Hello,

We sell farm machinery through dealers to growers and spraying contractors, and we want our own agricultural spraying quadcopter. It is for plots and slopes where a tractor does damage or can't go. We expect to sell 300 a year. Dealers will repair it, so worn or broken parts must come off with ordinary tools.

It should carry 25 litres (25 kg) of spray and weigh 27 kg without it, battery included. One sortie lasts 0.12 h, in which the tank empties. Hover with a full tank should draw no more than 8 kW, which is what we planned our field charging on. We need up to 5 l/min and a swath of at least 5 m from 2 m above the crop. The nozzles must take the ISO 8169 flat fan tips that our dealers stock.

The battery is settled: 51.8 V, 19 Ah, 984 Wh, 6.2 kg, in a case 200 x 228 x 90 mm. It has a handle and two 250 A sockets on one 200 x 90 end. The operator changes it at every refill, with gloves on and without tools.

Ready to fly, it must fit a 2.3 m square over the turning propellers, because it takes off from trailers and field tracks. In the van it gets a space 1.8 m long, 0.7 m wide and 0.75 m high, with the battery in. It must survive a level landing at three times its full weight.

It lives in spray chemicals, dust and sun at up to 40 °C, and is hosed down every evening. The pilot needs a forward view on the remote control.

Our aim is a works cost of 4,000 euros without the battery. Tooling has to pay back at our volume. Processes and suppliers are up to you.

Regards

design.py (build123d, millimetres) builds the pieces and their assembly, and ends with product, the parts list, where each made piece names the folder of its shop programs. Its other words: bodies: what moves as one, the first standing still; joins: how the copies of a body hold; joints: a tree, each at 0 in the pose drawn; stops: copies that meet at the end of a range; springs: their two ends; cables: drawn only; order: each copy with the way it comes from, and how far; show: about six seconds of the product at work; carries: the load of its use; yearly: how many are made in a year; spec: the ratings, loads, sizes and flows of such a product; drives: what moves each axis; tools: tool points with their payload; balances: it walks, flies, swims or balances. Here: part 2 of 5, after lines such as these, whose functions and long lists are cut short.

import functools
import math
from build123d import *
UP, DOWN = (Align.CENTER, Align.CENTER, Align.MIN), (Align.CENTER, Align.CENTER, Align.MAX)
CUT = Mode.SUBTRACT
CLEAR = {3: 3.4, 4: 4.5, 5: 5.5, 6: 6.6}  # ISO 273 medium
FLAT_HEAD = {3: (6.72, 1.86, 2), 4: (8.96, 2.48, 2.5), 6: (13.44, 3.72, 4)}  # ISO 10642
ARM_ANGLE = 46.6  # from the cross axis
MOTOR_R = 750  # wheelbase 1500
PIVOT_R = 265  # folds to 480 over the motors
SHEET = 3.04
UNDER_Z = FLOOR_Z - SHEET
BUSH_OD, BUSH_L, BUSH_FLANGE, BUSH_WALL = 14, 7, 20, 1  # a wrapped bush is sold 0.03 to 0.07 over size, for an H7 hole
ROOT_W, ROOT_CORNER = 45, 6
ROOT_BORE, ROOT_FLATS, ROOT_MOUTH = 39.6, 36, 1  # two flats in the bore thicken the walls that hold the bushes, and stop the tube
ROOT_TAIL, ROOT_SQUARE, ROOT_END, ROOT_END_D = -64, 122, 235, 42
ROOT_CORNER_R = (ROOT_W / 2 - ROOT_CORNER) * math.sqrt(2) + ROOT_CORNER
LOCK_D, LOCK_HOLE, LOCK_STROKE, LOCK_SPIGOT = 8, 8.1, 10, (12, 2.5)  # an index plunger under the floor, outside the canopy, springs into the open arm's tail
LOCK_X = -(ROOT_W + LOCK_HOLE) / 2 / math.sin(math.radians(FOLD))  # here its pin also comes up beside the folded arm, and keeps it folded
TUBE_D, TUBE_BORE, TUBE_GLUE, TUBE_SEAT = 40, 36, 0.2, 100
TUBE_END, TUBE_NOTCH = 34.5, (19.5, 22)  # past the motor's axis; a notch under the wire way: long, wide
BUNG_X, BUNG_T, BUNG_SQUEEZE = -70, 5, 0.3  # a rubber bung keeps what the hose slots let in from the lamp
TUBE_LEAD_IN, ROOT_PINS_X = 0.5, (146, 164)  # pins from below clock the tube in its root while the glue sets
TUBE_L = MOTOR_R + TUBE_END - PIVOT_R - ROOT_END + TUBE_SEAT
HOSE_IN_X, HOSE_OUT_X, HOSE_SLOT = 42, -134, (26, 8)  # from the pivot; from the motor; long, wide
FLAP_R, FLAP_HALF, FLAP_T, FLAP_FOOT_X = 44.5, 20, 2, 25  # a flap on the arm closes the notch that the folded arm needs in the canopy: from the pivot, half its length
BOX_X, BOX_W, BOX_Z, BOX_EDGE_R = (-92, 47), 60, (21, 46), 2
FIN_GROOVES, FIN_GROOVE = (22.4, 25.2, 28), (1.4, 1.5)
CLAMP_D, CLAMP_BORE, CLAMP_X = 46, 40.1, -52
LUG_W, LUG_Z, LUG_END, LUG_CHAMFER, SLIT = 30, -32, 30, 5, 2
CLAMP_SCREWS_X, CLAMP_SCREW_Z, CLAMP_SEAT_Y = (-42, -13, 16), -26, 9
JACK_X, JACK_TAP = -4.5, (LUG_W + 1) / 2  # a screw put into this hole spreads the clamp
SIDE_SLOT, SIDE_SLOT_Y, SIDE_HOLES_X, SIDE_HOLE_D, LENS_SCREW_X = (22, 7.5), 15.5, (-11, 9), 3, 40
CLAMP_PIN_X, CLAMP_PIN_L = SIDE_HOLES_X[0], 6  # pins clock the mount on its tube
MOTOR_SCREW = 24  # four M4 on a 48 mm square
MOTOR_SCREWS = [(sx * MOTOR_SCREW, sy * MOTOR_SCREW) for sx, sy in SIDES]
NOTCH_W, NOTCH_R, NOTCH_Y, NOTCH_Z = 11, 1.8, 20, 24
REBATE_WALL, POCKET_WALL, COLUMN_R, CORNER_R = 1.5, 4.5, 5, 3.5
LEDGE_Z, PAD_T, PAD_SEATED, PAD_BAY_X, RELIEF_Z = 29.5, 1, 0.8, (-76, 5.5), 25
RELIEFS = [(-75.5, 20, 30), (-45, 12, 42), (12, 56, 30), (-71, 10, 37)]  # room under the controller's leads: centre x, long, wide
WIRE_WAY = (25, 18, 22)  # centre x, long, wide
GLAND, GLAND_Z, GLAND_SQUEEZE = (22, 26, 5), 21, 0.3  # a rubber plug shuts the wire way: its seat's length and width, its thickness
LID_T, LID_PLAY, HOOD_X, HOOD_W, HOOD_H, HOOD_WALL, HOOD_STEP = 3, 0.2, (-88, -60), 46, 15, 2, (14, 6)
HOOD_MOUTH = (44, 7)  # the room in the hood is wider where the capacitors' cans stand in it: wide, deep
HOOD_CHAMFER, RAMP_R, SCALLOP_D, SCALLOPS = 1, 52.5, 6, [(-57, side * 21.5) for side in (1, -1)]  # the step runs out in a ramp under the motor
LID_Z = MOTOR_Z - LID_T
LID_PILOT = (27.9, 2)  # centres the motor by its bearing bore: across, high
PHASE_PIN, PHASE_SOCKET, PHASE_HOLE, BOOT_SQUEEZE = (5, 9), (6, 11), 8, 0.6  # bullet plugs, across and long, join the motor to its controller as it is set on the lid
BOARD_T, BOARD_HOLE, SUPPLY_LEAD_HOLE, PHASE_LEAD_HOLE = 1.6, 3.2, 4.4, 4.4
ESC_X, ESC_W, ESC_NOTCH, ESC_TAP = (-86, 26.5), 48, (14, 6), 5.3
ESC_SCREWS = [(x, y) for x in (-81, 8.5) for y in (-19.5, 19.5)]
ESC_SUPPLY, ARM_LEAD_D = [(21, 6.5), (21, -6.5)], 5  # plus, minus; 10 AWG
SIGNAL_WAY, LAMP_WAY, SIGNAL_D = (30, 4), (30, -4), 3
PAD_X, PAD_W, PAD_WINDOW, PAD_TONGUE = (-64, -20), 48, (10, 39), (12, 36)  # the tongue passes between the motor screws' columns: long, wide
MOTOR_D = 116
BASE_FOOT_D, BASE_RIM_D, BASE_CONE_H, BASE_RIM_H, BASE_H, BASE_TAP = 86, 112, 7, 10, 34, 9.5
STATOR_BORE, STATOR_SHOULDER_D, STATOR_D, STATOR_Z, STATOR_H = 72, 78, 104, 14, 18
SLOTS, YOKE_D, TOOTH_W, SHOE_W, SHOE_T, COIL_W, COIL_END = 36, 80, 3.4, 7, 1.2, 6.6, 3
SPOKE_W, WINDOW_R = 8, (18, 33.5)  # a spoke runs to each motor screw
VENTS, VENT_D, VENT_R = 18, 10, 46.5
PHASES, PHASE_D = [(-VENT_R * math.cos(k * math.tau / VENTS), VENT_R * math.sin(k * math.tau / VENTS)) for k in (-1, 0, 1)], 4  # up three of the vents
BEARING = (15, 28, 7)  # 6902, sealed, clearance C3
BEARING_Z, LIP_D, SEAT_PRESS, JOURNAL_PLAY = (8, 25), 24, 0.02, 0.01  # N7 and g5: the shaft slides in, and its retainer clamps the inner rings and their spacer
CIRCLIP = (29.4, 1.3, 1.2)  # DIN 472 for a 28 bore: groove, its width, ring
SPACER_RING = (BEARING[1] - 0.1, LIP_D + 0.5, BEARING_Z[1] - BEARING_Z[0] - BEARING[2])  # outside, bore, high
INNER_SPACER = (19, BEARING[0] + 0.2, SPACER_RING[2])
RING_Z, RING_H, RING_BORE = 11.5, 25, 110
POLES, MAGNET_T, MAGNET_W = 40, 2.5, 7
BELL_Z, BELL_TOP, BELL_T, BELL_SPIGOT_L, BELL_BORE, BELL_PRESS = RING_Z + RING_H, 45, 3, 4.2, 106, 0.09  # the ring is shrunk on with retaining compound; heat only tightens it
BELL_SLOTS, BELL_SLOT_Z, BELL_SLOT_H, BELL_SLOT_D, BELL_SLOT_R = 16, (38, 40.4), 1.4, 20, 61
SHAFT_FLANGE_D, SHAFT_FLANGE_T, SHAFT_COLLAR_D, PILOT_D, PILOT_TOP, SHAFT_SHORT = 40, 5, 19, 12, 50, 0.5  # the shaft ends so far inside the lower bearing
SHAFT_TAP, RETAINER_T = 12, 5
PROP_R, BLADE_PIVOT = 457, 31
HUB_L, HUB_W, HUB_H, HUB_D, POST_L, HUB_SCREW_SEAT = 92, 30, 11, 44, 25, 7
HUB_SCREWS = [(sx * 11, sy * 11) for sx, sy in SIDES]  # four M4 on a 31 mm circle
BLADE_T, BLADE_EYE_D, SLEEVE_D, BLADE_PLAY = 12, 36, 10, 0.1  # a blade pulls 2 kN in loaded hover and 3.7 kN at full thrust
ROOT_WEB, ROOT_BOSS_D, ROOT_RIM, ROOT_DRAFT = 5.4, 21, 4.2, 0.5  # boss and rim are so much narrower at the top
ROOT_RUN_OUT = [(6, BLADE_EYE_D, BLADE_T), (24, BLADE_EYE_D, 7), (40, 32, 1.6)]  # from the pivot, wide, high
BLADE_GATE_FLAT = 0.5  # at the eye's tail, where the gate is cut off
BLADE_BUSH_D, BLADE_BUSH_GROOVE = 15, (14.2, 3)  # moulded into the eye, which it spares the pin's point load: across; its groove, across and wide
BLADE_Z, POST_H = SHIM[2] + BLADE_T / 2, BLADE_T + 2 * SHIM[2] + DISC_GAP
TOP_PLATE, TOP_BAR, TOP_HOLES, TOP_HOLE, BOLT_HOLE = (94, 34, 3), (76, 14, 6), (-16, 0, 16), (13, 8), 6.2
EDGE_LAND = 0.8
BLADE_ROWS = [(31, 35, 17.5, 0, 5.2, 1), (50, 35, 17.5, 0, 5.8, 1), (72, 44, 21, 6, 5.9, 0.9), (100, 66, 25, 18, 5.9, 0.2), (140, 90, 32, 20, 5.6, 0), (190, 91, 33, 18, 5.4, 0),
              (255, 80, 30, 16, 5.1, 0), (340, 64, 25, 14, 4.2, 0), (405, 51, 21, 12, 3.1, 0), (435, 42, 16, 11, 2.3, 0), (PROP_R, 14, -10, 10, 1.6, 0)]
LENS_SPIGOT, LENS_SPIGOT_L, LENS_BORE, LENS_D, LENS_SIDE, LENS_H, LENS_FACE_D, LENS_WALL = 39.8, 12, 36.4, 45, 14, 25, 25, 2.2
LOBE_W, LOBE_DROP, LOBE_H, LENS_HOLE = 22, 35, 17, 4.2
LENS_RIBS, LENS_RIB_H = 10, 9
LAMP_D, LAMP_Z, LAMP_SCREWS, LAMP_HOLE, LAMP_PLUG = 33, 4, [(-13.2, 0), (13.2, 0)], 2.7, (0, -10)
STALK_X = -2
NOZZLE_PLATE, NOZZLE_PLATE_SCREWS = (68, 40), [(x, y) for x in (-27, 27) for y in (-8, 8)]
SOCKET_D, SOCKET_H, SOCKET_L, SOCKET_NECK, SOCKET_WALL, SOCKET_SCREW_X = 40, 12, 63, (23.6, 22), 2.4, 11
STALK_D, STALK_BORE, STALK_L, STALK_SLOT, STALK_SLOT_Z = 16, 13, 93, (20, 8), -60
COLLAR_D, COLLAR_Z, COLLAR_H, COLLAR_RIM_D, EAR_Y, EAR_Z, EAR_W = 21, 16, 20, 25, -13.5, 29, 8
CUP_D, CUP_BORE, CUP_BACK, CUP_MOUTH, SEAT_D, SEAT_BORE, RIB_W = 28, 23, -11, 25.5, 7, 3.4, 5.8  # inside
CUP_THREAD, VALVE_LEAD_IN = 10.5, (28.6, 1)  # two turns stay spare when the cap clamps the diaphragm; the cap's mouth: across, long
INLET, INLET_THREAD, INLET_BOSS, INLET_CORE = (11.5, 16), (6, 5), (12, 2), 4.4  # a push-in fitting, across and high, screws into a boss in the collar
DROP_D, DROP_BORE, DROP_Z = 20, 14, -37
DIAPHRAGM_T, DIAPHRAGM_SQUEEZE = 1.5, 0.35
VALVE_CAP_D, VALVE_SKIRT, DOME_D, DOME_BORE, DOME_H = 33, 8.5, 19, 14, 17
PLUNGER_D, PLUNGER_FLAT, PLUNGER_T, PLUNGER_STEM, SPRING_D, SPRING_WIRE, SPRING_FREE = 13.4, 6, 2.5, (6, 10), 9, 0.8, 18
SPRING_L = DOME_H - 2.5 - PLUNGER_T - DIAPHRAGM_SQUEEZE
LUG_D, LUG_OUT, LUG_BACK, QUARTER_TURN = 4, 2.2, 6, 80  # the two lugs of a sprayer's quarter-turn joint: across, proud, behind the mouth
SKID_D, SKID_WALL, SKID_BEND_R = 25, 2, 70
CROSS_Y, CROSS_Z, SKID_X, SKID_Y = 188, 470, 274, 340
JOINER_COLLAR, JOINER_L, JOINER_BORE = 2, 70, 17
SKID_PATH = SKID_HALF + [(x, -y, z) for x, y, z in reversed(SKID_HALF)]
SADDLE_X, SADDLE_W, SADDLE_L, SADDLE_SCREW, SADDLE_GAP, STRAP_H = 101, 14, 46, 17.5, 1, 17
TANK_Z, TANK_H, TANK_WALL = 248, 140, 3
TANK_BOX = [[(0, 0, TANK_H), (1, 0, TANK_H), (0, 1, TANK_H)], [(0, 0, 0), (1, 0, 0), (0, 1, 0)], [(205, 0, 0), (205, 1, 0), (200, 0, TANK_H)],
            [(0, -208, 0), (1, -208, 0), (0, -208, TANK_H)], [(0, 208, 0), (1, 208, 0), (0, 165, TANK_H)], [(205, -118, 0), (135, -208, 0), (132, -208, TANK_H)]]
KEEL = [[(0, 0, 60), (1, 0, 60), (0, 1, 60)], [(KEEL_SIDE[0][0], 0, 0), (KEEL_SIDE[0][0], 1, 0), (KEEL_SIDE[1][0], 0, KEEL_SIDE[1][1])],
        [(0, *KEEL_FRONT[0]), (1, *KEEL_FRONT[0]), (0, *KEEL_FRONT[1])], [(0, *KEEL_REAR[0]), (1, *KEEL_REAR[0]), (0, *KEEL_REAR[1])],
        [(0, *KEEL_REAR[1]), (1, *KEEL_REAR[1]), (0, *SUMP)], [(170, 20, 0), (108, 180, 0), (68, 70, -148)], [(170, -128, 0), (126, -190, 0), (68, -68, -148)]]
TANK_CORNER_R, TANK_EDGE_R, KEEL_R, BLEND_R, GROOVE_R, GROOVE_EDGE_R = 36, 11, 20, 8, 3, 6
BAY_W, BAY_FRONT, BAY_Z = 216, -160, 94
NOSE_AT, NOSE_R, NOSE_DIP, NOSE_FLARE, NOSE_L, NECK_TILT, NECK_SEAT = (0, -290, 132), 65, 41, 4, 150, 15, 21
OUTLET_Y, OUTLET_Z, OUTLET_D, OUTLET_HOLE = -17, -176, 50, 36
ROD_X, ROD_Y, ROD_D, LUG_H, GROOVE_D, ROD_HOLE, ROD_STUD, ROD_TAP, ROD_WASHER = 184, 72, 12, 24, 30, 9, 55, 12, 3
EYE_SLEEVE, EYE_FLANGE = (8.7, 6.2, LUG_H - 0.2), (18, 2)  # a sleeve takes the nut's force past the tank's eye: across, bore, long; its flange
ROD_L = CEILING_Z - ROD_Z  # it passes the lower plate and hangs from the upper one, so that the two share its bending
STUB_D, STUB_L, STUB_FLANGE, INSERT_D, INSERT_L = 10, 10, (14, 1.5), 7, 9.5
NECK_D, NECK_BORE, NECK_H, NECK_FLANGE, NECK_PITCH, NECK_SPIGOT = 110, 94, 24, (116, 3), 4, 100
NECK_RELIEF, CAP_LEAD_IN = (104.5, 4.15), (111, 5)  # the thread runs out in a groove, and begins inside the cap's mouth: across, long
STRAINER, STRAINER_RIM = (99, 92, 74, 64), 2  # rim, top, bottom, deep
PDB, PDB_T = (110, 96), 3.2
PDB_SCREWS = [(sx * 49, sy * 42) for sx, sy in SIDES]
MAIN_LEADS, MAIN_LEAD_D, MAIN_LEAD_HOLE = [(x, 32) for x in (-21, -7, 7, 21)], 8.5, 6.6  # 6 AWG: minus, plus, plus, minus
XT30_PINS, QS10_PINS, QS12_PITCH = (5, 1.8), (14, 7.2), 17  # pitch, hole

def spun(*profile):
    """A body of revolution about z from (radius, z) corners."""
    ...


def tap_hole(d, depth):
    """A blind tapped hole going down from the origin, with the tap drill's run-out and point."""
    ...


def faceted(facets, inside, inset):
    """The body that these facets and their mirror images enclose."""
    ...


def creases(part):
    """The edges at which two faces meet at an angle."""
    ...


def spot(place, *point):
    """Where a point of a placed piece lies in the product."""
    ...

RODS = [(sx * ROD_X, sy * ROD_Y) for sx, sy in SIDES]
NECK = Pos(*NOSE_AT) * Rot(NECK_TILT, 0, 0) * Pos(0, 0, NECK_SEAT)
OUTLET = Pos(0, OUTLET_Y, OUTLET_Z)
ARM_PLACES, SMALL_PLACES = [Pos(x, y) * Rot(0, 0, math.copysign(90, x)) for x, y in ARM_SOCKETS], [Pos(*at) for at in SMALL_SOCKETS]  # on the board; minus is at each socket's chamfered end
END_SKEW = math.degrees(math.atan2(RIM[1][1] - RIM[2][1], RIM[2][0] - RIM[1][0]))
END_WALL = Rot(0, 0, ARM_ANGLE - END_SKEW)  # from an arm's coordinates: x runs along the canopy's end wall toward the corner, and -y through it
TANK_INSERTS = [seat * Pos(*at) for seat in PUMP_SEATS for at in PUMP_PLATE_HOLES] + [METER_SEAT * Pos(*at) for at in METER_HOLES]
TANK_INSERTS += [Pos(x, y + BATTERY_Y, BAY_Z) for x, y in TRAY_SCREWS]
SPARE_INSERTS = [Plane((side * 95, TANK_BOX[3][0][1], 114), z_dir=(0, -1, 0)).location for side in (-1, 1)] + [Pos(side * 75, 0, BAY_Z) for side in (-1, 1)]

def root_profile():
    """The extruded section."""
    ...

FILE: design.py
def make_arm_root():
    with BuildPart() as root:
        extrude(Plane.YZ.offset(ROOT_TAIL) * root_profile(), amount=ROOT_END - ROOT_TAIL)
        with Locations(Pos(ROOT_TAIL, 0, 0) * Rot(0, 90, 0)):  # the leads bend round this edge when the arm folds
            Cone(ROOT_BORE / 2 + ROOT_MOUTH, ROOT_FLATS / 2 - ROOT_MOUTH, (ROOT_BORE - ROOT_FLATS) / 2 + 2 * ROOT_MOUTH, align=UP, mode=CUT)
        with BuildSketch():  # the square runs out in a cone
            Polygon((ROOT_SQUARE, ROOT_CORNER_R + 0.3), (ROOT_END, ROOT_END_D / 2), (ROOT_END, ROOT_W), (ROOT_SQUARE, ROOT_W), align=None)
        revolve(axis=Axis.X, mode=CUT)
        with Locations(Pos(ROOT_END, 0, 0) * Rot(0, 90, 0)):
            Cylinder((TUBE_D + TUBE_GLUE) / 2, TUBE_SEAT, align=DOWN, mode=CUT)
            Cone((TUBE_D + TUBE_GLUE) / 2, (TUBE_D + TUBE_GLUE) / 2 + 0.3, 0.3, align=DOWN, mode=CUT)
        Cylinder(BUSH_OD / 2, ROOT_W, mode=CUT)
        chamfer(root.edges().filter_by(GeomType.CIRCLE).sort_by(Axis.Z)[0], 0.3)
        with Locations((LOCK_X, 0)):
            Cylinder(LOCK_HOLE / 2, ROOT_W, align=DOWN, mode=CUT)
        with Locations(*[(x, 0) for x in ROOT_PINS_X]):
            Cylinder(SIDE_HOLE_D / 2, ROOT_W, align=DOWN, mode=CUT)
        with BuildSketch(), Locations((HOSE_IN_X, 0)):
            SlotOverall(*HOSE_SLOT)
        extrude(amount=-ROOT_W, mode=CUT)
    return root.part


def flap_profile():
    """The extruded section: a foot on the arm's side, a web, and the leaf that continues the canopy's wall."""
    side, leaf = -ROOT_W / 2, lambda x, inset: spot(END_WALL, x, inset - FLAP_R)[:2]
    tip, skew = leaf(FLAP_HALF, 0), math.radians(ARM_ANGLE - END_SKEW)
    knee = leaf(FLAP_HALF - FLAP_T * (1 - math.sin(skew)) / math.cos(skew), FLAP_T)
    with BuildSketch() as profile:
        Polygon(leaf(-FLAP_HALF, 0), tip, (tip[0], side), (FLAP_FOOT_X, side), (FLAP_FOOT_X, side - FLAP_T), (knee[0], side - FLAP_T), knee, leaf(-FLAP_HALF, FLAP_T), align=None)
        fillet(profile.vertices(), 0.6)
    return profile.sketch


def make_corner_flap():
    with BuildPart() as flap:
        extrude(flap_profile(), amount=ROOT_W / 2, both=True)
    return flap.part


def make_arm_tube():
    with BuildPart() as tube:
        with BuildSketch(Plane.YZ.offset(TUBE_END)):
            Circle(TUBE_D / 2)
            Circle(TUBE_BORE / 2, mode=CUT)
        extrude(amount=-TUBE_L)
        chamfer(tube.edges().filter_by(GeomType.CIRCLE).group_by(SortBy.RADIUS)[-1], TUBE_LEAD_IN)
        with Locations(*[(x + PIVOT_R - MOTOR_R, 0) for x in ROOT_PINS_X]):
            Cylinder(SIDE_HOLE_D / 2, TUBE_D, align=DOWN, mode=CUT)
        with BuildSketch(), Locations((HOSE_OUT_X, 0)):
            SlotOverall(*HOSE_SLOT)
        extrude(amount=-TUBE_D, mode=CUT)
        with Locations(Pos(CLAMP_PIN_X, 0, 0) * Rot(90, 0, 0)):
            Cylinder(SIDE_HOLE_D / 2, TUBE_D, mode=CUT)
        with BuildSketch(), Locations((TUBE_END, 0)):
            RectangleRounded(2 * TUBE_NOTCH[0], TUBE_NOTCH[1], CORNER_R)
        extrude(amount=TUBE_D, mode=CUT)
    return tube.part


# The leads run level to their bends under the gland: y, z, across
BUNG_HOLES = [*[((y, -3), ARM_LEAD_D) for _, y in ESC_SUPPLY], ((SIGNAL_WAY[1], -10), SIGNAL_D)]


def make_tube_bung():
    """It is cut over size, so that the tube closes its holes on the leads."""
    with BuildPart() as bung:
        with BuildSketch():
            Circle(TUBE_BORE / 2 + BUNG_SQUEEZE)
            for at, d in BUNG_HOLES:
                with Locations(at):
                    Circle(d / 2, mode=CUT)
        extrude(amount=BUNG_T)
    return bung.part


def mount_profile():
    """The extruded section: finned box, clamp ring and lugs."""
    with BuildSketch() as profile:
        with Locations((0, sum(BOX_Z) / 2)):
            Rectangle(BOX_W, BOX_Z[1] - BOX_Z[0])
        with Locations((0, (BOX_Z[0] + LUG_Z) / 2)):
            Rectangle(LUG_W, BOX_Z[0] - LUG_Z)
        Circle(CLAMP_D / 2)
        with Locations(*[(side * y, BOX_Z[0]) for y in FIN_GROOVES for side in (-1, 1)]):
            Rectangle(FIN_GROOVE[0], 2 * FIN_GROOVE[1], mode=CUT)
        Circle(CLAMP_BORE / 2, mode=CUT)
    return profile.sketch


def mount_pocket(level):
    """The controller's room at a level: 0 the lid's rebate, 1 the pocket, 2 the thermal pad's bay, 3 the reliefs, 4 the wire way, 5 its gland's seat."""
    wall = POCKET_WALL if level else REBATE_WALL
    x0, x1 = PAD_BAY_X if level == 2 else (BOX_X[0] + wall, BOX_X[1] - wall)
    with BuildSketch() as room:
        if level < 3:
            with Locations(((x0 + x1) / 2, 0)):
                Rectangle(x1 - x0, BOX_W - 2 * wall)
            if level:
                with Locations(*MOTOR_SCREWS):
                    Circle(COLUMN_R, mode=CUT)
            fillet(room.vertices(), CORNER_R)
        else:
            for x, long, wide in (RELIEFS, [WIRE_WAY], [(WIRE_WAY[0], *GLAND[:2])])[level - 3]:
                with Locations((x, 0)):
                    RectangleRounded(long, wide, CORNER_R)
    return room.sketch


POCKET_FLOORS = [LID_Z, LEDGE_Z, LEDGE_Z - PAD_SEATED, RELIEF_Z, 15, GLAND_Z]


def make_motor_mount():
    with BuildPart() as mount:
        extrude(Plane.YZ.offset(BOX_X[0]) * mount_profile(), amount=BOX_X[1] - BOX_X[0])
        with Locations((CLAMP_X, 0, BOX_Z[0])):  # the box overhangs the clamp
            Box(80, 80, 80, align=(Align.MAX, Align.CENTER, Align.MAX), mode=CUT)
        with BuildSketch(Plane.XY.offset(BOX_Z[0])), Locations((sum(BOX_X) / 2, 0)):  # its upright edges are rounded
            Rectangle(BOX_X[1] - BOX_X[0], BOX_W)
            RectangleRounded(BOX_X[1] - BOX_X[0], BOX_W, BOX_EDGE_R, mode=CUT)
        extrude(amount=BOX_Z[1] - BOX_Z[0], mode=CUT)
        with BuildSketch(Plane.YZ.offset(LUG_END)):  # the lugs stop short of the lamp
            with Locations((0, LUG_Z)):
                Rectangle(CLAMP_D, -2 * LUG_Z - 2)
            Circle(CLAMP_D / 2, mode=CUT)
        extrude(amount=BOX_X[1] - LUG_END, mode=CUT)
        chamfer(mount.edges().filter_by(Axis.Y).group_by(Axis.Z)[0].sort_by(Axis.X)[0], LUG_CHAMFER)
        with Locations((0, 0, LUG_Z)):
            Box(200, SLIT, 30, mode=CUT)
        with Locations(Pos(BOX_X[1], 0, 0) * Rot(0, -90, 0)):
            Cone(CLAMP_BORE / 2 + 0.3, CLAMP_BORE / 2, 0.3, align=UP, mode=CUT)
        for level, floor in enumerate(POCKET_FLOORS):
            extrude(Plane.XY.offset(floor) * mount_pocket(level), amount=BOX_Z[1] - floor, mode=CUT)
        with Locations(*[(x, y, BOX_Z[0]) for x, y in MOTOR_SCREWS]):
            Cylinder(CLEAR[4] / 2, BOX_Z[1], align=UP, mode=CUT)
        with Locations(*[(x, y, LEDGE_Z) for x, y in ESC_SCREWS]):
            add(tap_hole(3, ESC_TAP), mode=CUT)
        with Locations(*[Pos(STALK_X + x, y, LUG_Z) * Rot(180, 0, 0) for x, y in NOZZLE_PLATE_SCREWS]):
            add(tap_hole(3, 6), mode=CUT)
        for side in (1, -1):
            flank = lambda y: Plane((0, side * y, 0), x_dir=(1, 0, 0), z_dir=(0, -1, 0))
            with BuildSketch(flank(NOTCH_Y)):  # seats of the motor screws
                with Locations(*[(x, BOX_Z[0]) for x in (-MOTOR_SCREW, MOTOR_SCREW)]):
                    RectangleRounded(NOTCH_W, 2 * (NOTCH_Z - BOX_Z[0]), NOTCH_R)
            extrude(amount=BOX_W / 2, dir=(0, side, 0), mode=CUT)
            with BuildSketch(flank(SIDE_SLOT_Y)):  # the screws' heads pass these slots
                with Locations((-MOTOR_SCREW, 0), (MOTOR_SCREW, 0)):
                    SlotOverall(*SIDE_SLOT, rotation=90)
                with Locations(*[(x, 0) for x in SIDE_HOLES_X]):
                    Circle(SIDE_HOLE_D / 2)
                with Locations((LENS_SCREW_X, 0)):
                    Circle(4 / 2)
            extrude(amount=BOX_W / 2, dir=(0, side, 0), mode=CUT)
        with Locations(*[Pos(x, 0, CLAMP_SCREW_Z) * Rot(-90, 0, 0) for x in CLAMP_SCREWS_X]):
            Cylinder(4 / 2, LUG_W, mode=CUT)
            Cylinder(CLEAR[4] / 2, LUG_W / 2, align=UP, mode=CUT)
            with Locations((0, 0, CLAMP_SEAT_Y)):
                Cylinder(7.5 / 2, LUG_W / 2 - CLAMP_SEAT_Y, align=UP, mode=CUT)
        with Locations(Pos(JACK_X, -LUG_W / 2, CLAMP_SCREW_Z) * Rot(90, 0, 0)):
            add(tap_hole(4, JACK_TAP), mode=CUT)
    return mount.part


def lid_sketches():
    """The lid's plate, the hood over the capacitors, the step beside it, the room in it and that room's mouth."""
    rim, room_x, sketches = REBATE_WALL + LID_PLAY, (HOOD_X[0] + HOOD_WALL, HOOD_X[1] - HOOD_WALL), []
    for (x0, x1), wide, inset in ((BOX_X, BOX_W, rim), (HOOD_X, HOOD_W, 0), ((HOOD_X[0], HOOD_X[1] + HOOD_STEP[0]), HOOD_W, 0), (HOOD_X, HOOD_W, HOOD_WALL), (room_x, HOOD_MOUTH[0], 0)):
        with BuildSketch() as outline, Locations(((x0 + x1) / 2, 0)):
            RectangleRounded(x1 - x0 - 2 * inset, wide - 2 * inset, CORNER_R)
        sketches.append(outline.sketch)
    return sketches


def make_controller_lid():
    plate, hood, step, room, mouth = lid_sketches()
    with BuildPart() as lid:
        extrude(plate, amount=LID_T)
        extrude(hood, amount=LID_T + HOOD_H)
        chamfer(lid.faces().sort_by(Axis.Z)[-1].edges(), HOOD_CHAMFER)
        extrude(step, amount=LID_T + HOOD_STEP[1])
        with Locations(Pos(0, 0, LID_T) * Rot(0, 0, 90)):
            Cone(RAMP_R, RAMP_R + HOOD_STEP[1], HOOD_STEP[1], align=UP, mode=CUT)
        with Locations(*[(*at, LID_T) for at in SCALLOPS]):
            Cylinder(SCALLOP_D / 2, HOOD_STEP[1], align=UP, mode=CUT)
        extrude(room, amount=LID_T + HOOD_H - HOOD_WALL, mode=CUT)
        extrude(mouth, amount=HOOD_MOUTH[1], mode=CUT)
        Cylinder(LID_PILOT[0] / 2, LID_T + LID_PILOT[1], align=UP)
        for spots, d in ((MOTOR_SCREWS, CLEAR[4]), (PHASES, PHASE_HOLE)):
            with Locations(*spots):
                Hole(d / 2)
    return lid.part


GLAND_HOLES = [*[(at, ARM_LEAD_D) for at in ESC_SUPPLY], (SIGNAL_WAY, SIGNAL_D), (LAMP_WAY, SIGNAL_D)]


def make_wire_gland():
    """It is cut over size, so that its seat closes its holes on the leads."""
    with BuildPart() as gland:
        with BuildSketch():
            with Locations((WIRE_WAY[0], 0)):
                RectangleRounded(GLAND[0] + 2 * GLAND_SQUEEZE, GLAND[1] + 2 * GLAND_SQUEEZE, CORNER_R + GLAND_SQUEEZE)
            for at, d in GLAND_HOLES:
                with Locations(at):
                    Circle(d / 2, mode=CUT)
        extrude(amount=GLAND[2])
    return gland.part


def controller_outline():
    with BuildSketch() as outline:
        with Locations((sum(ESC_X) / 2, 0)):
            RectangleRounded(ESC_X[1] - ESC_X[0], ESC_W, 3)
        with Locations(*MOTOR_SCREWS):
            RectangleRounded(ESC_NOTCH[0], 2 * ESC_NOTCH[1], 3, mode=CUT)
    return outline.sketch


def board(outline, thickness, *holes):
    with BuildPart() as bare:
        extrude(outline, amount=thickness)
        for spots, d in holes:
            with Locations(*spots):
                Hole(d / 2)
    return bare.part


def make_speed_controller_board():
    return board(controller_outline(), BOARD_T, (ESC_SCREWS, BOARD_HOLE), (ESC_SUPPLY, SUPPLY_LEAD_HOLE), (PHASES, PHASE_LEAD_HOLE))


def make_lamp_board():
    with BuildSketch() as outline:
        Circle(LAMP_D / 2)
    return board(outline.sketch, BOARD_T, (LAMP_SCREWS, LAMP_HOLE))


def make_power_board():
    with BuildSketch() as outline:
        RectangleRounded(*PDB, 5)
    pins = [([spot(place, side * pitch / 2, 0)[:2] for place in places for side in (-1, 1)], hole)
            for places, (pitch, hole) in ((ARM_PLACES, QS10_PINS), (SMALL_PLACES, XT30_PINS))]
    return board(outline.sketch, PDB_T, (PDB_SCREWS, BOARD_HOLE), (MAIN_LEADS, MAIN_LEAD_HOLE), *pins)


def pad_corners():
    step = PAD_X[1] - PAD_TONGUE[0]
    half = [(PAD_X[0], -PAD_W / 2), (step, -PAD_W / 2), (step, -PAD_TONGUE[1] / 2), (PAD_X[1], -PAD_TONGUE[1] / 2)]
    return half + [(x, -y) for x, y in reversed(half)]


def make_thermal_pad():
    """It lies under all six switches and their vias."""
    with BuildPart() as pad:
        with BuildSketch() as outline:
            Polygon(*pad_corners(), align=None)
            fillet(outline.vertices(), 2)
            with Locations((RELIEFS[1][0], 0)):
                RectangleRounded(*PAD_WINDOW, 2, mode=CUT)
        extrude(amount=PAD_T)
    return pad.part


def lens_moulding():
    bore, face, top = LENS_BORE / 2, LENS_FACE_D / 2, LENS_H - LENS_WALL
    with BuildPart() as lens:
        with BuildSketch(Plane.XZ) as side:
            Polygon((bore + 0.2, -LENS_SPIGOT_L), (LENS_SPIGOT / 2 - 0.25, -LENS_SPIGOT_L), (LENS_SPIGOT / 2, 0), (LENS_D / 2, 0), (LENS_D / 2 - 0.6, LENS_SIDE), (face + 2, LENS_H - 3),
                    (face, LENS_H - 3), (face - 0.3, LENS_H), (0, LENS_H), (0, top), (face - LENS_WALL - 0.3, top), (face - LENS_WALL, top - 3.2), (face + 1, top - 3.2), (bore - 0.3, LENS_SIDE), align=None)
            fillet(side.vertices().sort_by_distance((LENS_D / 2 - 0.6, LENS_SIDE))[0], 8)
        revolve(axis=Axis.Z)
        with PolarLocations(LENS_D / 2 - 0.7, LENS_RIBS, -45, 270, endpoint=True):  # ribs round the rim, but for the lobe
            Cone(1.4, 1.1, LENS_RIB_H, align=UP)
        with BuildSketch() as lobe:  # a lobe that throws light downward
            with Locations((0, -LOBE_DROP / 2)):
                RectangleRounded(LOBE_W, LOBE_DROP, 5)
            Circle(bore + 1.5, mode=CUT)
        extrude(amount=LOBE_H, taper=1.5)
        with BuildSketch(), Locations((0, -(LOBE_DROP + LENS_D / 2 - LENS_WALL) / 2)):
            RectangleRounded(LOBE_W - 2 * LENS_WALL, LOBE_DROP - LENS_D / 2 - LENS_WALL, 3)
        extrude(amount=LOBE_H - LENS_WALL, taper=1.5, mode=CUT)
        with Locations(*[(*at, LAMP_Z + BOARD_T) for at in LAMP_SCREWS]):
            Cone(2.3, 2.6, top - 3 - LAMP_Z - BOARD_T, align=UP)
            Cone(0.95, 0.85, 9, align=UP, mode=CUT)
    return lens.part


def make_lamp_lens():
    with BuildPart() as lens:
        add(lens_moulding())
        with Locations(Pos(0, 0, LENS_SCREW_X - BOX_X[1]) * Rot(0, 90, 0)):
            Cylinder(LENS_HOLE / 2, LENS_D, mode=CUT)
    return lens.part


# Motor

def base_profile():
    groove, lip, seat = BEARING_Z[0] - CIRCLIP[1], BEARING_Z[1] + BEARING[2], (BEARING[1] - SEAT_PRESS) / 2
    inside = [(LIP_D / 2, BASE_H), (LIP_D / 2, lip), (seat, lip), (seat, BEARING_Z[0]), (CIRCLIP[0] / 2, BEARING_Z[0]), (CIRCLIP[0] / 2, groove), (seat, groove), (seat, 0.8), (seat + 0.8, 0)]
    outside = [(BASE_FOOT_D / 2, 0), (BASE_RIM_D / 2, BASE_CONE_H), (BASE_RIM_D / 2, BASE_RIM_H), (STATOR_SHOULDER_D / 2, BASE_RIM_H), (STATOR_SHOULDER_D / 2, STATOR_Z),
               (STATOR_BORE / 2, STATOR_Z), (STATOR_BORE / 2, BASE_H - 0.8), (STATOR_BORE / 2 - 0.8, BASE_H)]
    return inside, outside


def base_windows():
    with BuildSketch() as windows:
        Circle(WINDOW_R[1])
        Circle(WINDOW_R[0], mode=CUT)
        with PolarLocations(WINDOW_R[0], len(MOTOR_SCREWS), 45):
            Rectangle(2 * WINDOW_R[0], SPOKE_W, mode=CUT)
        fillet(windows.vertices(), 5)
    return windows.sketch


def make_motor_base():
    inside, outside = base_profile()
    with BuildPart() as base:
        add(spun(*inside, *outside))
        extrude(base_windows(), amount=BASE_H, mode=CUT)
        with PolarLocations(VENT_R, VENTS):
            Cylinder(VENT_D / 2, BASE_RIM_H, align=UP, mode=CUT)
        with Locations(*[Pos(*at) * Rot(180, 0, 0) for at in MOTOR_SCREWS]):
            add(tap_hole(4, BASE_TAP), mode=CUT)
    return base.part


def make_stator():
    with BuildPart() as stack:
        with BuildSketch():
            Circle(STATOR_D / 2)
            Circle(STATOR_D / 2 - SHOE_T, mode=CUT)
            with PolarLocations(STATOR_D / 2, SLOTS, 180 / SLOTS):
                Rectangle(3 * SHOE_T, math.pi * STATOR_D / SLOTS - SHOE_W, mode=CUT)
            with PolarLocations((YOKE_D + STATOR_D - SHOE_T - 1) / 4, SLOTS):
                Rectangle((STATOR_D - YOKE_D - SHOE_T + 1) / 2, TOOTH_W)
            Circle(YOKE_D / 2)
            Circle(STATOR_BORE / 2, mode=CUT)
        extrude(amount=STATOR_H)
    return stack.part


def make_stator_winding():
    inner, outer = YOKE_D / 2 + 0.5, STATOR_D / 2 - SHOE_T - 0.4
    with BuildPart() as coil:
        with BuildSketch(Plane.YZ.offset(inner)), Locations((0, STATOR_H / 2)):
            SlotOverall(STATOR_H + 2 * COIL_END, COIL_W, rotation=90)
            Rectangle(TOOTH_W, STATOR_H, mode=CUT)
        extrude(amount=outer - inner)
    with BuildPart() as winding:
        with PolarLocations(0, SLOTS):
            add(coil.part)
        add(spun((inner + 1, -2.5), (inner + 3, -2.5), (inner + 3, -1), (inner + 1, -1)))  # the links from coil to coil
    return winding.part


def make_rotor_magnets():
    with BuildPart() as magnets:
        with BuildSketch():
            Circle(RING_BORE / 2)
            Circle(RING_BORE / 2 - MAGNET_T, mode=CUT)
            with PolarLocations(RING_BORE / 2 - MAGNET_T, POLES):
                Rectangle(2 * MAGNET_T - 1, math.pi * RING_BORE / POLES - MAGNET_W, mode=CUT)
        extrude(amount=STATOR_H)
    return magnets.part


def ring_profile():
    outer, inner = MOTOR_D / 2, RING_BORE / 2
    return [(inner, 0), (outer - 0.5, 0), (outer, 0.5), (outer, RING_H), (inner + 0.3, RING_H), (inner, RING_H - 0.3)]


def make_rotor_ring():
    return spun(*ring_profile())


def bell_profile():
    spigot, low = (RING_BORE + BELL_PRESS) / 2, BELL_Z - BELL_SPIGOT_L
    return [(PILOT_D / 2, BELL_TOP), (PILOT_D / 2, BELL_TOP - BELL_T), (BELL_BORE / 2, BELL_TOP - BELL_T), (BELL_BORE / 2, low), (spigot - 0.3, low), (spigot, low + 0.3),
            (spigot, BELL_Z), (MOTOR_D / 2, BELL_Z), (MOTOR_D / 2, BELL_TOP - 1), (MOTOR_D / 2 - 1, BELL_TOP)]


def make_rotor_bell():
    with BuildPart() as bell:
        add(spun(*bell_profile()))
        with Locations(*[(0, 0, z) for z in BELL_SLOT_Z]), PolarLocations(BELL_SLOT_R, BELL_SLOTS):  # the slots pump cooling air
            Cylinder(BELL_SLOT_D / 2, BELL_SLOT_H, align=UP, mode=CUT)
        with Locations(*HUB_SCREWS):
            Hole(CLEAR[4] / 2, 2 * BELL_TOP)
    return bell.part


def shaft_profile():
    foot, collar, flange = BEARING_Z[0] + SHAFT_SHORT, BEARING_Z[1] + BEARING[2], BELL_TOP - BELL_T
    journal, pilot = (BEARING[0] - JOURNAL_PLAY) / 2, PILOT_D / 2 - 0.015
    return [(0, foot), (journal - 0.5, foot), (journal, foot + 0.5), (journal, collar), (SHAFT_COLLAR_D / 2, collar), (SHAFT_COLLAR_D / 2, flange - SHAFT_FLANGE_T),
            (SHAFT_FLANGE_D / 2, flange - SHAFT_FLANGE_T), (SHAFT_FLANGE_D / 2, flange), (pilot, flange), (pilot, PILOT_TOP - 0.5), (pilot - 0.5, PILOT_TOP), (0, PILOT_TOP)]


def make_motor_shaft():
    with BuildPart() as shaft:
        add(spun(*shaft_profile()))
        with Locations(Pos(0, 0, BEARING_Z[0] + SHAFT_SHORT) * Rot(180, 0, 0)):
            add(tap_hole(6, SHAFT_TAP), mode=CUT)
        with Locations(*[(x, y, BELL_TOP - BELL_T) for x, y in HUB_SCREWS]):
            Cylinder(4 / 2, SHAFT_FLANGE_T, align=DOWN, mode=CUT)
    return shaft.part


def make_bearing_spacer():
    return ring(*SPACER_RING)


def make_inner_spacer():
    return ring(*INNER_SPACER)


def make_shaft_retainer():
    head, hole = FLAT_HEAD[6][0] / 2, CLEAR[6] / 2
    return spun((head, 0), (SHAFT_COLLAR_D / 2 - 0.4, 0), (SHAFT_COLLAR_D / 2, 0.4), (SHAFT_COLLAR_D / 2, RETAINER_T), (hole, RETAINER_T), (hole, head - hole))


# Propeller

def make_propeller_hub():
    with BuildPart() as hub:
        with BuildSketch() as outline:
            SlotOverall(HUB_L, HUB_W)
            Circle(HUB_D / 2)
            fillet([v for v in outline.vertices() if 0 < abs(v.X) < HUB_D / 2], 7)
        extrude(amount=HUB_H)
        with BuildSketch(Plane.XY.offset(HUB_H)):  # the post carries the top plate and stops the folded blades
            Circle(HUB_D / 2)
            Rectangle(POST_L, HUB_D + 1, mode=Mode.INTERSECT)
        extrude(amount=POST_H)
        Cylinder(PILOT_D / 2, HUB_H + POST_H, align=UP, mode=CUT)
        Cone(PILOT_D / 2 + 0.3, PILOT_D / 2, 0.3, align=UP, mode=CUT)
        with Locations(*[(x, y, HUB_H + POST_H) for x, y in HUB_SCREWS]):
            CounterBoreHole(CLEAR[4] / 2, 7.5 / 2, HUB_H + POST_H - HUB_SCREW_SEAT)
        with Locations((-BLADE_PIVOT, 0), (BLADE_PIVOT, 0)):
            Cylinder(6 / 2, HUB_H, align=UP, mode=CUT)
    return hub.part


def make_pivot_sleeve():
    return ring(SLEEVE_D, BOLT_HOLE, POST_H)


def make_hub_top_plate():
    with BuildPart() as plate:
        for long, wide, high in (TOP_PLATE, TOP_BAR):
            with BuildSketch():
                SlotOverall(long, wide)
            extrude(amount=high)
        with BuildSketch(), Locations(*[(x, 0) for x in TOP_HOLES]):
            SlotOverall(*TOP_HOLE)
        extrude(amount=TOP_BAR[2], mode=CUT)
        with Locations((-BLADE_PIVOT, 0), (BLADE_PIVOT, 0)):
            Hole(BOLT_HOLE / 2)
    return plate.part


def blade_stations(count=26):
    """BLADE_ROWS at close steps, on curves that pass through them without overshoot."""
    steps = [b[0] - a[0] for a, b in zip(BLADE_ROWS, BLADE_ROWS[1:])]
    rates = [[(v - u) / h for u, v in zip(a, b)] for a, b, h in zip(BLADE_ROWS, BLADE_ROWS[1:], steps)]
    slopes = [rates[0], *([2 * p * q / (p + q) if p * q > 0 else 0 for p, q in zip(a, b)] for a, b in zip(rates, rates[1:])), rates[-1]]
    rows = []
    for i in (0, 0.25, 0.5, 0.75, 1, 1.5, 2, 2.5, *range(3, count)):  # closer along the neck
        r = BLADE_PIVOT + i * (PROP_R - BLADE_PIVOT) / (count - 1)
        k = max(j for j in range(len(steps)) if BLADE_ROWS[j][0] <= r + 1e-6)
        t, h = (r - BLADE_ROWS[k][0]) / steps[k], steps[k]
        rows.append([(1 + 2 * t) * (1 - t) ** 2 * a + t * (1 - t) ** 2 * h * p + t * t * (3 - 2 * t) * b + t * t * (t - 1) * h * q
                     for a, b, p, q in zip(BLADE_ROWS[k], BLADE_ROWS[k + 1], slopes[k], slopes[k + 1])])
    return rows


def chord_point(row, share, height=0):
    """A point of a blade section: a share of the chord behind the leading edge, and a height above the chord."""
    r, chord, lead, pitch = row[:4]
    ahead, pitch = lead - share * chord, math.radians(pitch)
    return Vector(r - BLADE_PIVOT, ahead * math.cos(pitch) - height * math.sin(pitch), ahead * math.sin(pitch) + height * math.cos(pitch))


def blade_section(row):
    thick, full = row[4] - EDGE_LAND, row[5]
    shares = [(1 - math.cos(k * math.pi / 10)) / 2 for k in range(11)]
    swell = [full * math.sqrt(1 - (2 * s - 1) ** 6) + (1 - full) * 2.6 * math.sqrt(s) * (1 - s) for s in shares]
    upper, lower = ([chord_point(row, s, side * (EDGE_LAND / 2 + part * thick * h)) for s, h in zip(shares, swell)] for side, part in ((1, 0.9 - 0.4 * full), (-1, 0.1 + 0.4 * full)))
    skins = [Edge.make_spline(points, parameters=list(range(11))) for points in (upper, lower[::-1])]
    return Wire([skins[0], Edge.make_line(upper[-1], lower[-1]), skins[1], Edge.make_line(lower[0], upper[0])])


def blade_bush_profile():
    bore, outer, waist, end, edge = (SLEEVE_D + BLADE_PLAY) / 2, BLADE_BUSH_D / 2, BLADE_BUSH_GROOVE[0] / 2, BLADE_T / 2, BLADE_BUSH_GROOVE[1] / 2
    return [(bore, -end), (outer, -end), (outer, -edge), (waist, -edge), (waist, edge), (outer, edge), (outer, end), (bore, end)]


def make_blade_bush():
    return spun(*blade_bush_profile())


def root_section(x, wide, high):
    """Half of the root's I-section, so far out from the pivot; a lower rim thins the web with it."""
    web, foot = min(ROOT_WEB, high - 0.2) / 2, wide / 2 - ROOT_RIM
    upper = [(0, web), (foot, web), (foot + ROOT_DRAFT, high / 2), (wide / 2 - 0.08, high / 2)]
    return [(x, y, z) for y, z in (*upper, (wide / 2, 0), *[(y, -z) for y, z in reversed(upper)])]


def blade_root():
    boss, web, top = ROOT_BOSS_D / 2, ROOT_WEB / 2, BLADE_T / 2
    halves = [root_section(0, BLADE_EYE_D, BLADE_T), *[root_section(*row) for row in ROOT_RUN_OUT]]
    with BuildPart() as root:
        revolve(Face(Wire.make_polygon(halves[0])), Axis.Z, 180)
        loft([Face(Wire.make_polygon([*half[1:-1], *[(x, -y, z) for x, y, z in reversed(half[1:-1])]])) for half in halves], ruled=True)
        add(spun((0, -top), (boss, -top), (boss + ROOT_DRAFT, -web), (boss + ROOT_DRAFT, web), (boss, top), (0, top)))
    return root.part


@functools.cache
def make_blade_anticlockwise():
    eye = BLADE_EYE_D / 2
    with BuildPart() as blade:
        add(Solid.make_loft([blade_section(row) for row in blade_stations()]))
        add(blade_root())
        add(spun((0, -BLADE_T / 2), *blade_bush_profile()[1:-1], (0, BLADE_T / 2)), mode=CUT)
        with BuildSketch(Plane.XZ):
            Polygon((BLADE_GATE_FLAT - eye, 0), *[(x - eye, z) for x, z in ((BLADE_GATE_FLAT + 0.2, BLADE_T), (-1, BLADE_T), (-1, -BLADE_T), (BLADE_GATE_FLAT + 0.2, -BLADE_T))], align=None)
        extrude(amount=eye, both=True, mode=CUT)
    return blade.part


def make_blade_clockwise():
    with BuildPart() as blade:
        add(make_blade_anticlockwise())
        mirror(about=Plane.XZ, mode=Mode.REPLACE)
    return blade.part


# Nozzle

def make_nozzle_plate():
    with BuildPart() as plate:
        with BuildSketch():
            RectangleRounded(*NOZZLE_PLATE, 6)
            with Locations(*NOZZLE_PLATE_SCREWS):
                Circle(CLEAR[3] / 2, mode=CUT)
        extrude(amount=SHEET)
        with Locations((-SOCKET_SCREW_X, 0, SHEET), (SOCKET_SCREW_X, 0, SHEET)):
            CounterSinkHole(CLEAR[3] / 2, FLAT_HEAD[3][0] / 2, counter_sink_angle=90)
    return plate.part

def make_stalk_socket():
    rim, floor = SOCKET_D / 2, SOCKET_WALL - SOCKET_H
    with BuildPart() as socket:
        add(spun((0, floor), (rim - SOCKET_WALL - 1, floor), (rim - SOCKET_WALL, 0), (rim, 0), (rim - 1, 2 - SOCKET_H), (rim - 3, -SOCKET_H), (SOCKET_NECK[0] / 2, -SOCKET_H),
                 (SOCKET_NECK[1] / 2, -SOCKET_L), (STALK_D / 2 + 0.6, -SOCKET_L), (STALK_D / 2 + 0.1, -SOCKET_H), (0, -SOCKET_H)))
        with Locations((-SOCKET_SCREW_X, 0), (SOCKET_SCREW_X, 0)):
            Cone(4.2, 4, -floor, align=DOWN)
            Cylinder(4 / 2, 7, align=DOWN, mode=CUT)
    return socket.part


def make_stalk_tube():
    with BuildPart() as tube:
        Cylinder(STALK_D / 2, STALK_L, align=DOWN)
        Cylinder(STALK_BORE / 2, STALK_L, align=DOWN, mode=CUT)
        with BuildSketch(Plane.YZ), Locations((0, STALK_SLOT_Z)):
            SlotOverall(*STALK_SLOT, rotation=90)
        extrude(amount=-STALK_D, mode=CUT)
    return tube.part


def valve_cores():
    """The three hollows of the valve body: collar and inlet, chamber and seat, outlet."""
    with BuildPart() as inlet:
        boss, top = COLLAR_Z + INLET_BOSS[1], COLLAR_Z + COLLAR_H
        add(spun((0, CUP_BORE / 2 - 2), (INLET_CORE / 2, CUP_BORE / 2 - 2), (INLET_CORE / 2 + 0.1, boss), (INLET_BOSS[0] / 2 - 0.1, boss), (INLET_BOSS[0] / 2, COLLAR_Z),
                 (STALK_D / 2, COLLAR_Z), (STALK_D / 2, top - 0.6), (STALK_D / 2 + 0.5, top), (0, top)))
        with Locations((0, EAR_Y, COLLAR_Z + COLLAR_H)):
            Box(1.2, 12, COLLAR_H - 5, align=DOWN)
    with BuildPart() as chamber:
        back = CUP_BACK + 2.5
        with Locations(Rot(-90, 0, 0)):
            add(spun((0, back), (CUP_BORE / 2 - 5, back + 0.4), (CUP_BORE / 2 - 0.3, back + 5), (CUP_BORE / 2, CUP_MOUTH), (0, CUP_MOUTH)))
            add(spun((0, back), (SEAT_D / 2 + 0.3, back), (SEAT_D / 2, CUP_MOUTH), (SEAT_BORE / 2 + 0.15, CUP_MOUTH), (SEAT_BORE / 2 - 0.1, back + 1), (0, back + 1)), mode=CUT)
        with BuildSketch(Plane.XZ.offset(-back)), Locations((0, -CUP_BORE / 2 + 3)):  # a rib carries the outlet down from the seat
            Rectangle(RIB_W, CUP_BORE / 2)
        extrude(amount=back - SEAT_D / 2, taper=1, mode=CUT)
    with BuildPart() as outlet:
        top = -CUP_D / 2 - 0.5
        add(spun((0, DROP_Z), (DROP_BORE / 2 + 0.25, DROP_Z), (DROP_BORE / 2, top), (SEAT_BORE / 2 - 0.1, top), (SEAT_BORE / 2 - 0.3, 0), (0, 0)))
    return inlet.part, chamber.part, outlet.part


def lugs(d):
    """The two lugs of a quarter-turn joint on a spigot along z."""
    with BuildPart() as pair:
        with Locations(Rot(0, 90, 0), Rot(0, -90, 0)):
            Cone(LUG_D / 2 + 0.1, LUG_D / 2, d / 2 + LUG_OUT, align=UP)
    return pair.part


def bayonet(d):
    """The room for these lugs in a socket that opens toward +z: a way in, and a track to their stop. The detent at its end is left out"""
    reach, wide = d / 2 + LUG_OUT + 0.3, LUG_D + 0.3
    with BuildPart() as room:
        for a in (0, 180):
            with BuildSketch(Plane.XZ.rotated((0, 0, a))), Locations((0, -0.1)):
                Rectangle(reach, wide, align=(Align.MIN, Align.CENTER))
            revolve(axis=Axis.Z, revolution_arc=QUARTER_TURN)
        with Locations((0, 0, -0.1)):
            Box(2 * reach, wide, wide)
        with Locations((0, 0, -0.1 - wide / 2)):
            Box(2 * reach, wide, 2 * LUG_BACK, align=UP, rotation=(0, 0, QUARTER_TURN))
    return room.part


def valve_outside():
    with BuildPart() as body:
        with Locations(Rot(-90, 0, 0)):
            add(spun((0, CUP_BACK), (CUP_D / 2 - 6, CUP_BACK + 0.5), (CUP_D / 2, CUP_BACK + 6.5), (CUP_D / 2, CUP_MOUTH), (0, CUP_MOUTH)))
        add(spun((0, 5), (COLLAR_D / 2 - 2, 5), (COLLAR_D / 2 - 2, COLLAR_Z - 2.8), (COLLAR_RIM_D / 2, COLLAR_Z - 2.4), (COLLAR_RIM_D / 2, COLLAR_Z - 0.2), (COLLAR_D / 2, COLLAR_Z + 0.2),
                 (COLLAR_D / 2, COLLAR_Z + COLLAR_H), (0, COLLAR_Z + COLLAR_H)))
        add(spun((0, -5), (DROP_D / 2 - 2, -5), (DROP_D / 2 - 2, -CUP_D / 2 + 2), (DROP_D / 2, -CUP_D / 2 - 1), (DROP_D / 2, DROP_Z), (0, DROP_Z)))
        with BuildSketch(Plane.YZ), Locations((EAR_Y + 2.5, EAR_Z)):
            SlotOverall(14, 9)
        extrude(amount=EAR_W / 2, both=True, taper=3)
        with Locations((0, 0, DROP_Z + LUG_BACK)):
            add(lugs(DROP_D))
    return body.part


def valve_moulding():
    with BuildPart() as body:
        add(valve_outside())
        for core in valve_cores():
            add(core, mode=CUT)
        with Locations(Pos(0, EAR_Y, EAR_Z) * Rot(0, 90, 0)):
            Cylinder(CLEAR[3] / 2, EAR_W, mode=CUT)
    return body.part


def make_valve_body():
    with BuildPart() as body:
        add(valve_moulding())
        with Locations((0, 0, COLLAR_Z + INLET_BOSS[1])):
            Cylinder(INLET_THREAD[0] / 2, COLLAR_Z + INLET_BOSS[1] - CUP_BORE / 2 + 2, align=DOWN, mode=CUT)
    return body.part


def make_valve_cap():
    rim, seat, lip, mouth = VALVE_CAP_D / 2, DIAPHRAGM_T - DIAPHRAGM_SQUEEZE, CUP_BORE / 2, VALVE_LEAD_IN[0] / 2
    with BuildPart() as cap:
        add(spun((CUP_D / 2, VALVE_LEAD_IN[1] - VALVE_SKIRT), (mouth - 0.05, VALVE_LEAD_IN[1] - VALVE_SKIRT), (mouth, -VALVE_SKIRT), (rim, -VALVE_SKIRT),
                 (rim - 0.4, 3), (rim - 2, 4.8), (DOME_D / 2, 5.5), (DOME_D / 2 - 0.4, DOME_H - 2), (DOME_D / 2 - 2.4, DOME_H), (0, DOME_H),
                 (0, DOME_H - 2.5 + seat), (DOME_BORE / 2 - 1.2, DOME_H - 2.5 + seat), (DOME_BORE / 2 - 0.2, DOME_H - 3), (DOME_BORE / 2, 2.6), (lip - 0.5, 2.4), (lip, seat), (CUP_D / 2, seat)))
        with Locations((0, 0, -VALVE_SKIRT)), PolarLocations(rim - 0.2, 8):  # grip ribs
            Cone(1.8, 1.4, VALVE_SKIRT + 2.5, align=UP)
        Cylinder(1.5 / 2, DOME_H, align=UP, mode=CUT)  # breather
    return cap.part


def make_diaphragm():
    with BuildPart() as disc:
        Cylinder(CUP_D / 2 - 0.3, DIAPHRAGM_T, align=UP)
    return disc.part


def make_valve_plunger():
    stem, top = PLUNGER_STEM[0] / 2, PLUNGER_T + PLUNGER_STEM[1]
    with BuildPart() as plunger:
        add(spun((0, 0), (PLUNGER_D / 2 - 0.1, 0), (PLUNGER_D / 2, PLUNGER_T), (stem, PLUNGER_T), (stem - 0.2, top), (stem - 1.6, top), (stem - 1.8, PLUNGER_T), (0, PLUNGER_T)))
        split(bisect_by=Plane.YZ.offset(PLUNGER_FLAT), keep=Keep.BOTTOM)  # keeps the gate off the cap's bore
    return plunger.part


def make_valve_spring():
    return ring(SPRING_D, SPRING_D - 2 * SPRING_WIRE, SPRING_L)


# Landing gear

def make_skid():
    with BuildPart() as skid:
        with BuildLine() as path:
            FilletPolyline(*SKID_PATH, radius=SKID_BEND_R)
        with BuildSketch(Plane(SKID_PATH[0], z_dir=(1, 0, 0))):
            Circle(SKID_D / 2)
            Circle(SKID_D / 2 - SKID_WALL, mode=CUT)
        sweep(path=path.wire())
    return skid.part


def joiner_profile():
    plug = SKID_D / 2 - SKID_WALL - 0.08
    half = [(JOINER_BORE / 2, JOINER_L / 2), (plug - 0.8, JOINER_L / 2), (plug, JOINER_L / 2 - 0.8), (plug, JOINER_COLLAR / 2), (SKID_D / 2, JOINER_COLLAR / 2)]
    return half + [(r, -z) for r, z in reversed(half)]


def make_skid_joiner():
    return spun(*joiner_profile())


def clamp_side(high):
    """Half of a tube clamp, so high above the tube's centre."""
    with BuildSketch() as side:
        with Locations((0, (high + SADDLE_GAP / 2) / 2)):
            Rectangle(SADDLE_L, high - SADDLE_GAP / 2)
        chamfer(side.vertices().group_by(Axis.Y)[-1], 1)
        Circle(SKID_D / 2, mode=CUT)
    return side.sketch


def clamp_half(high, hole):
    with BuildPart() as half:
        extrude(Plane.YZ * clamp_side(high), amount=SADDLE_W / 2, both=True)
        with Locations((0, -SADDLE_SCREW, high), (0, SADDLE_SCREW, high)):
            Hole(hole / 2)
    return half.part


def make_skid_saddle():
    return clamp_half(UNDER_Z - CROSS_Z, 4)


def make_skid_strap():
    return clamp_half(STRAP_H, CLEAR[4])


# Tank

def nose(inset):
    """The filler's snout in its place: a ball that flares into the tank."""
    r, flare = NOSE_R - inset, math.radians(NOSE_FLARE)
    touch = (r * math.cos(flare), r * math.sin(flare))
    foot = (touch[0] + (NOSE_L - inset + touch[1]) * math.tan(flare), inset - NOSE_L)
    with BuildPart() as snout:
        with BuildSketch(Plane.YZ) as side:
            with BuildLine():
                RadiusArc(touch, (0, r), -r)
                Polyline((0, r), (0, foot[1]), foot, touch)
            make_face()
            fillet(side.vertices().sort_by_distance(foot)[0], TANK_EDGE_R - inset)
        revolve(axis=Axis.Z)
    with BuildPart() as placed:
        add(Pos(*NOSE_AT) * Rot(90 - NOSE_DIP, 0, 0) * snout.part)
        split(bisect_by=Plane(NECK).offset(-inset), keep=Keep.BOTTOM)
        split(bisect_by=Plane.XZ.offset(-BAY_FRONT + 14), keep=Keep.TOP)
    return placed.part


@functools.cache
def tank_body(inset):
    """The tank's outside, or with an inset the room in it."""
    with BuildPart() as keel:
        add(faceted(KEEL, (0, 0, -30), inset))
        fillet([e for e in keel.edges() if e.center().Z < 50], KEEL_R - inset)
        split(bisect_by=Plane.XY.offset(1 + inset), keep=Keep.BOTTOM)
    with BuildPart() as groove:
        with BuildSketch():
            SlotCenterToCenter(40, GROOVE_D + 2 * inset)
        extrude(amount=TANK_H)
        fillet(groove.faces().sort_by(Axis.Z)[0].edges(), GROOVE_R + inset)
    with BuildPart() as tank:
        add(faceted(TANK_BOX, (0, 0, TANK_H / 2), inset))
        fillet([e for e in tank.edges() if 20 < e.center().Z < TANK_H - 20], TANK_CORNER_R - inset)
        with BuildSketch(Plane.XY.offset(BAY_Z - inset)), Locations((0, BAY_FRONT + 250)):
            RectangleRounded(BAY_W + 2 * inset, 500 + 2 * inset, TANK_CORNER_R + inset)
        extrude(amount=TANK_H, mode=CUT)
        fillet([e for e in tank.edges() if abs(e.center().Z - BAY_Z + inset) < 0.01 and e.center().Y < 150], 14 + inset)
        fillet(creases(tank.part), TANK_EDGE_R - inset)
        add(keel.part)
        fillet(creases(tank.part), BLEND_R + inset)
        add(nose(inset))
        fillet([e for e in creases(tank.part) if abs(Plane(NECK).to_local_coords(e @ 0.5).Z + inset) > 0.01], BLEND_R + inset)
        with Locations(OUTLET * Pos(0, 0, inset)):
            Cone(OUTLET_D / 2 - inset, OUTLET_D / 2 + 3 - inset, 36, align=UP)
        fillet([e for e in creases(tank.part) if OUTLET_Z + inset + 1 < (e @ 0.5).Z < 0], GROOVE_R + inset)
        with Locations(*[(x + math.copysign(20, x), y, LUG_H - inset) for x, y in RODS]):  # grooves and eyes for the hanger rods
            add(groove.part, mode=CUT)
        fillet([e for e in creases(tank.part) if abs((e @ 0.5).X) > BAY_W / 2], GROOVE_EDGE_R - inset)
        with Locations(*[(x, y, -10) for x, y in RODS]):
            Cylinder(ROD_HOLE / 2 + inset, LUG_H + 20, align=UP, mode=CUT)
    return tank.part


def make_tank():
    with BuildPart() as tank:
        add(tank_body(0))
        add(tank_body(TANK_WALL), mode=CUT)
        for places, d in (([NECK], NECK_SPIGOT), ([OUTLET], OUTLET_HOLE), (TANK_INSERTS + SPARE_INSERTS, STUB_D)):
            with Locations(*places):
                Cylinder(d / 2, 2 * TANK_WALL + 2, mode=CUT)
    return tank.part


def make_hanger_rod():
    with BuildPart() as rod:
        Cylinder(ROD_D / 2, ROD_L, align=UP)
        chamfer(rod.edges().filter_by(GeomType.CIRCLE), 0.3)
        with Locations(Pos(0, 0, ROD_L), Rot(180, 0, 0)):
            add(tap_hole(6, ROD_TAP), mode=CUT)
    return rod.part


def eye_sleeve_profile():
    (d, bore, long), (flange, thick) = EYE_SLEEVE, EYE_FLANGE
    return [(bore / 2, -long), (d / 2 - 0.4, -long), (d / 2, 0.4 - long), (d / 2, 0), (flange / 2, 0), (flange / 2, thick), (bore / 2, thick)]


def make_eye_sleeve():
    return spun(*eye_sleeve_profile())


def neck_profile():
    bore, seat, spigot, flange = NECK_BORE / 2, STRAINER[0] / 2 + 0.4, NECK_SPIGOT / 2 - 0.2, NECK_FLANGE[0] / 2
    inside = [(seat, NECK_H), (seat, NECK_H - STRAINER_RIM), (bore, NECK_H - STRAINER_RIM), (bore, -TANK_WALL)]
    foot, relief = NECK_FLANGE[1], NECK_RELIEF[0] / 2
    return inside, [(spigot, -TANK_WALL), (spigot, 0), (flange, 0), (flange, foot), (relief, foot), (relief, foot + NECK_RELIEF[1]), (NECK_D / 2, foot + NECK_RELIEF[1]), (NECK_D / 2, NECK_H - 1), (NECK_D / 2 - 1, NECK_H)]


def make_filler_neck():
    inside, outside = neck_profile()
    return spun(*inside, *outside)
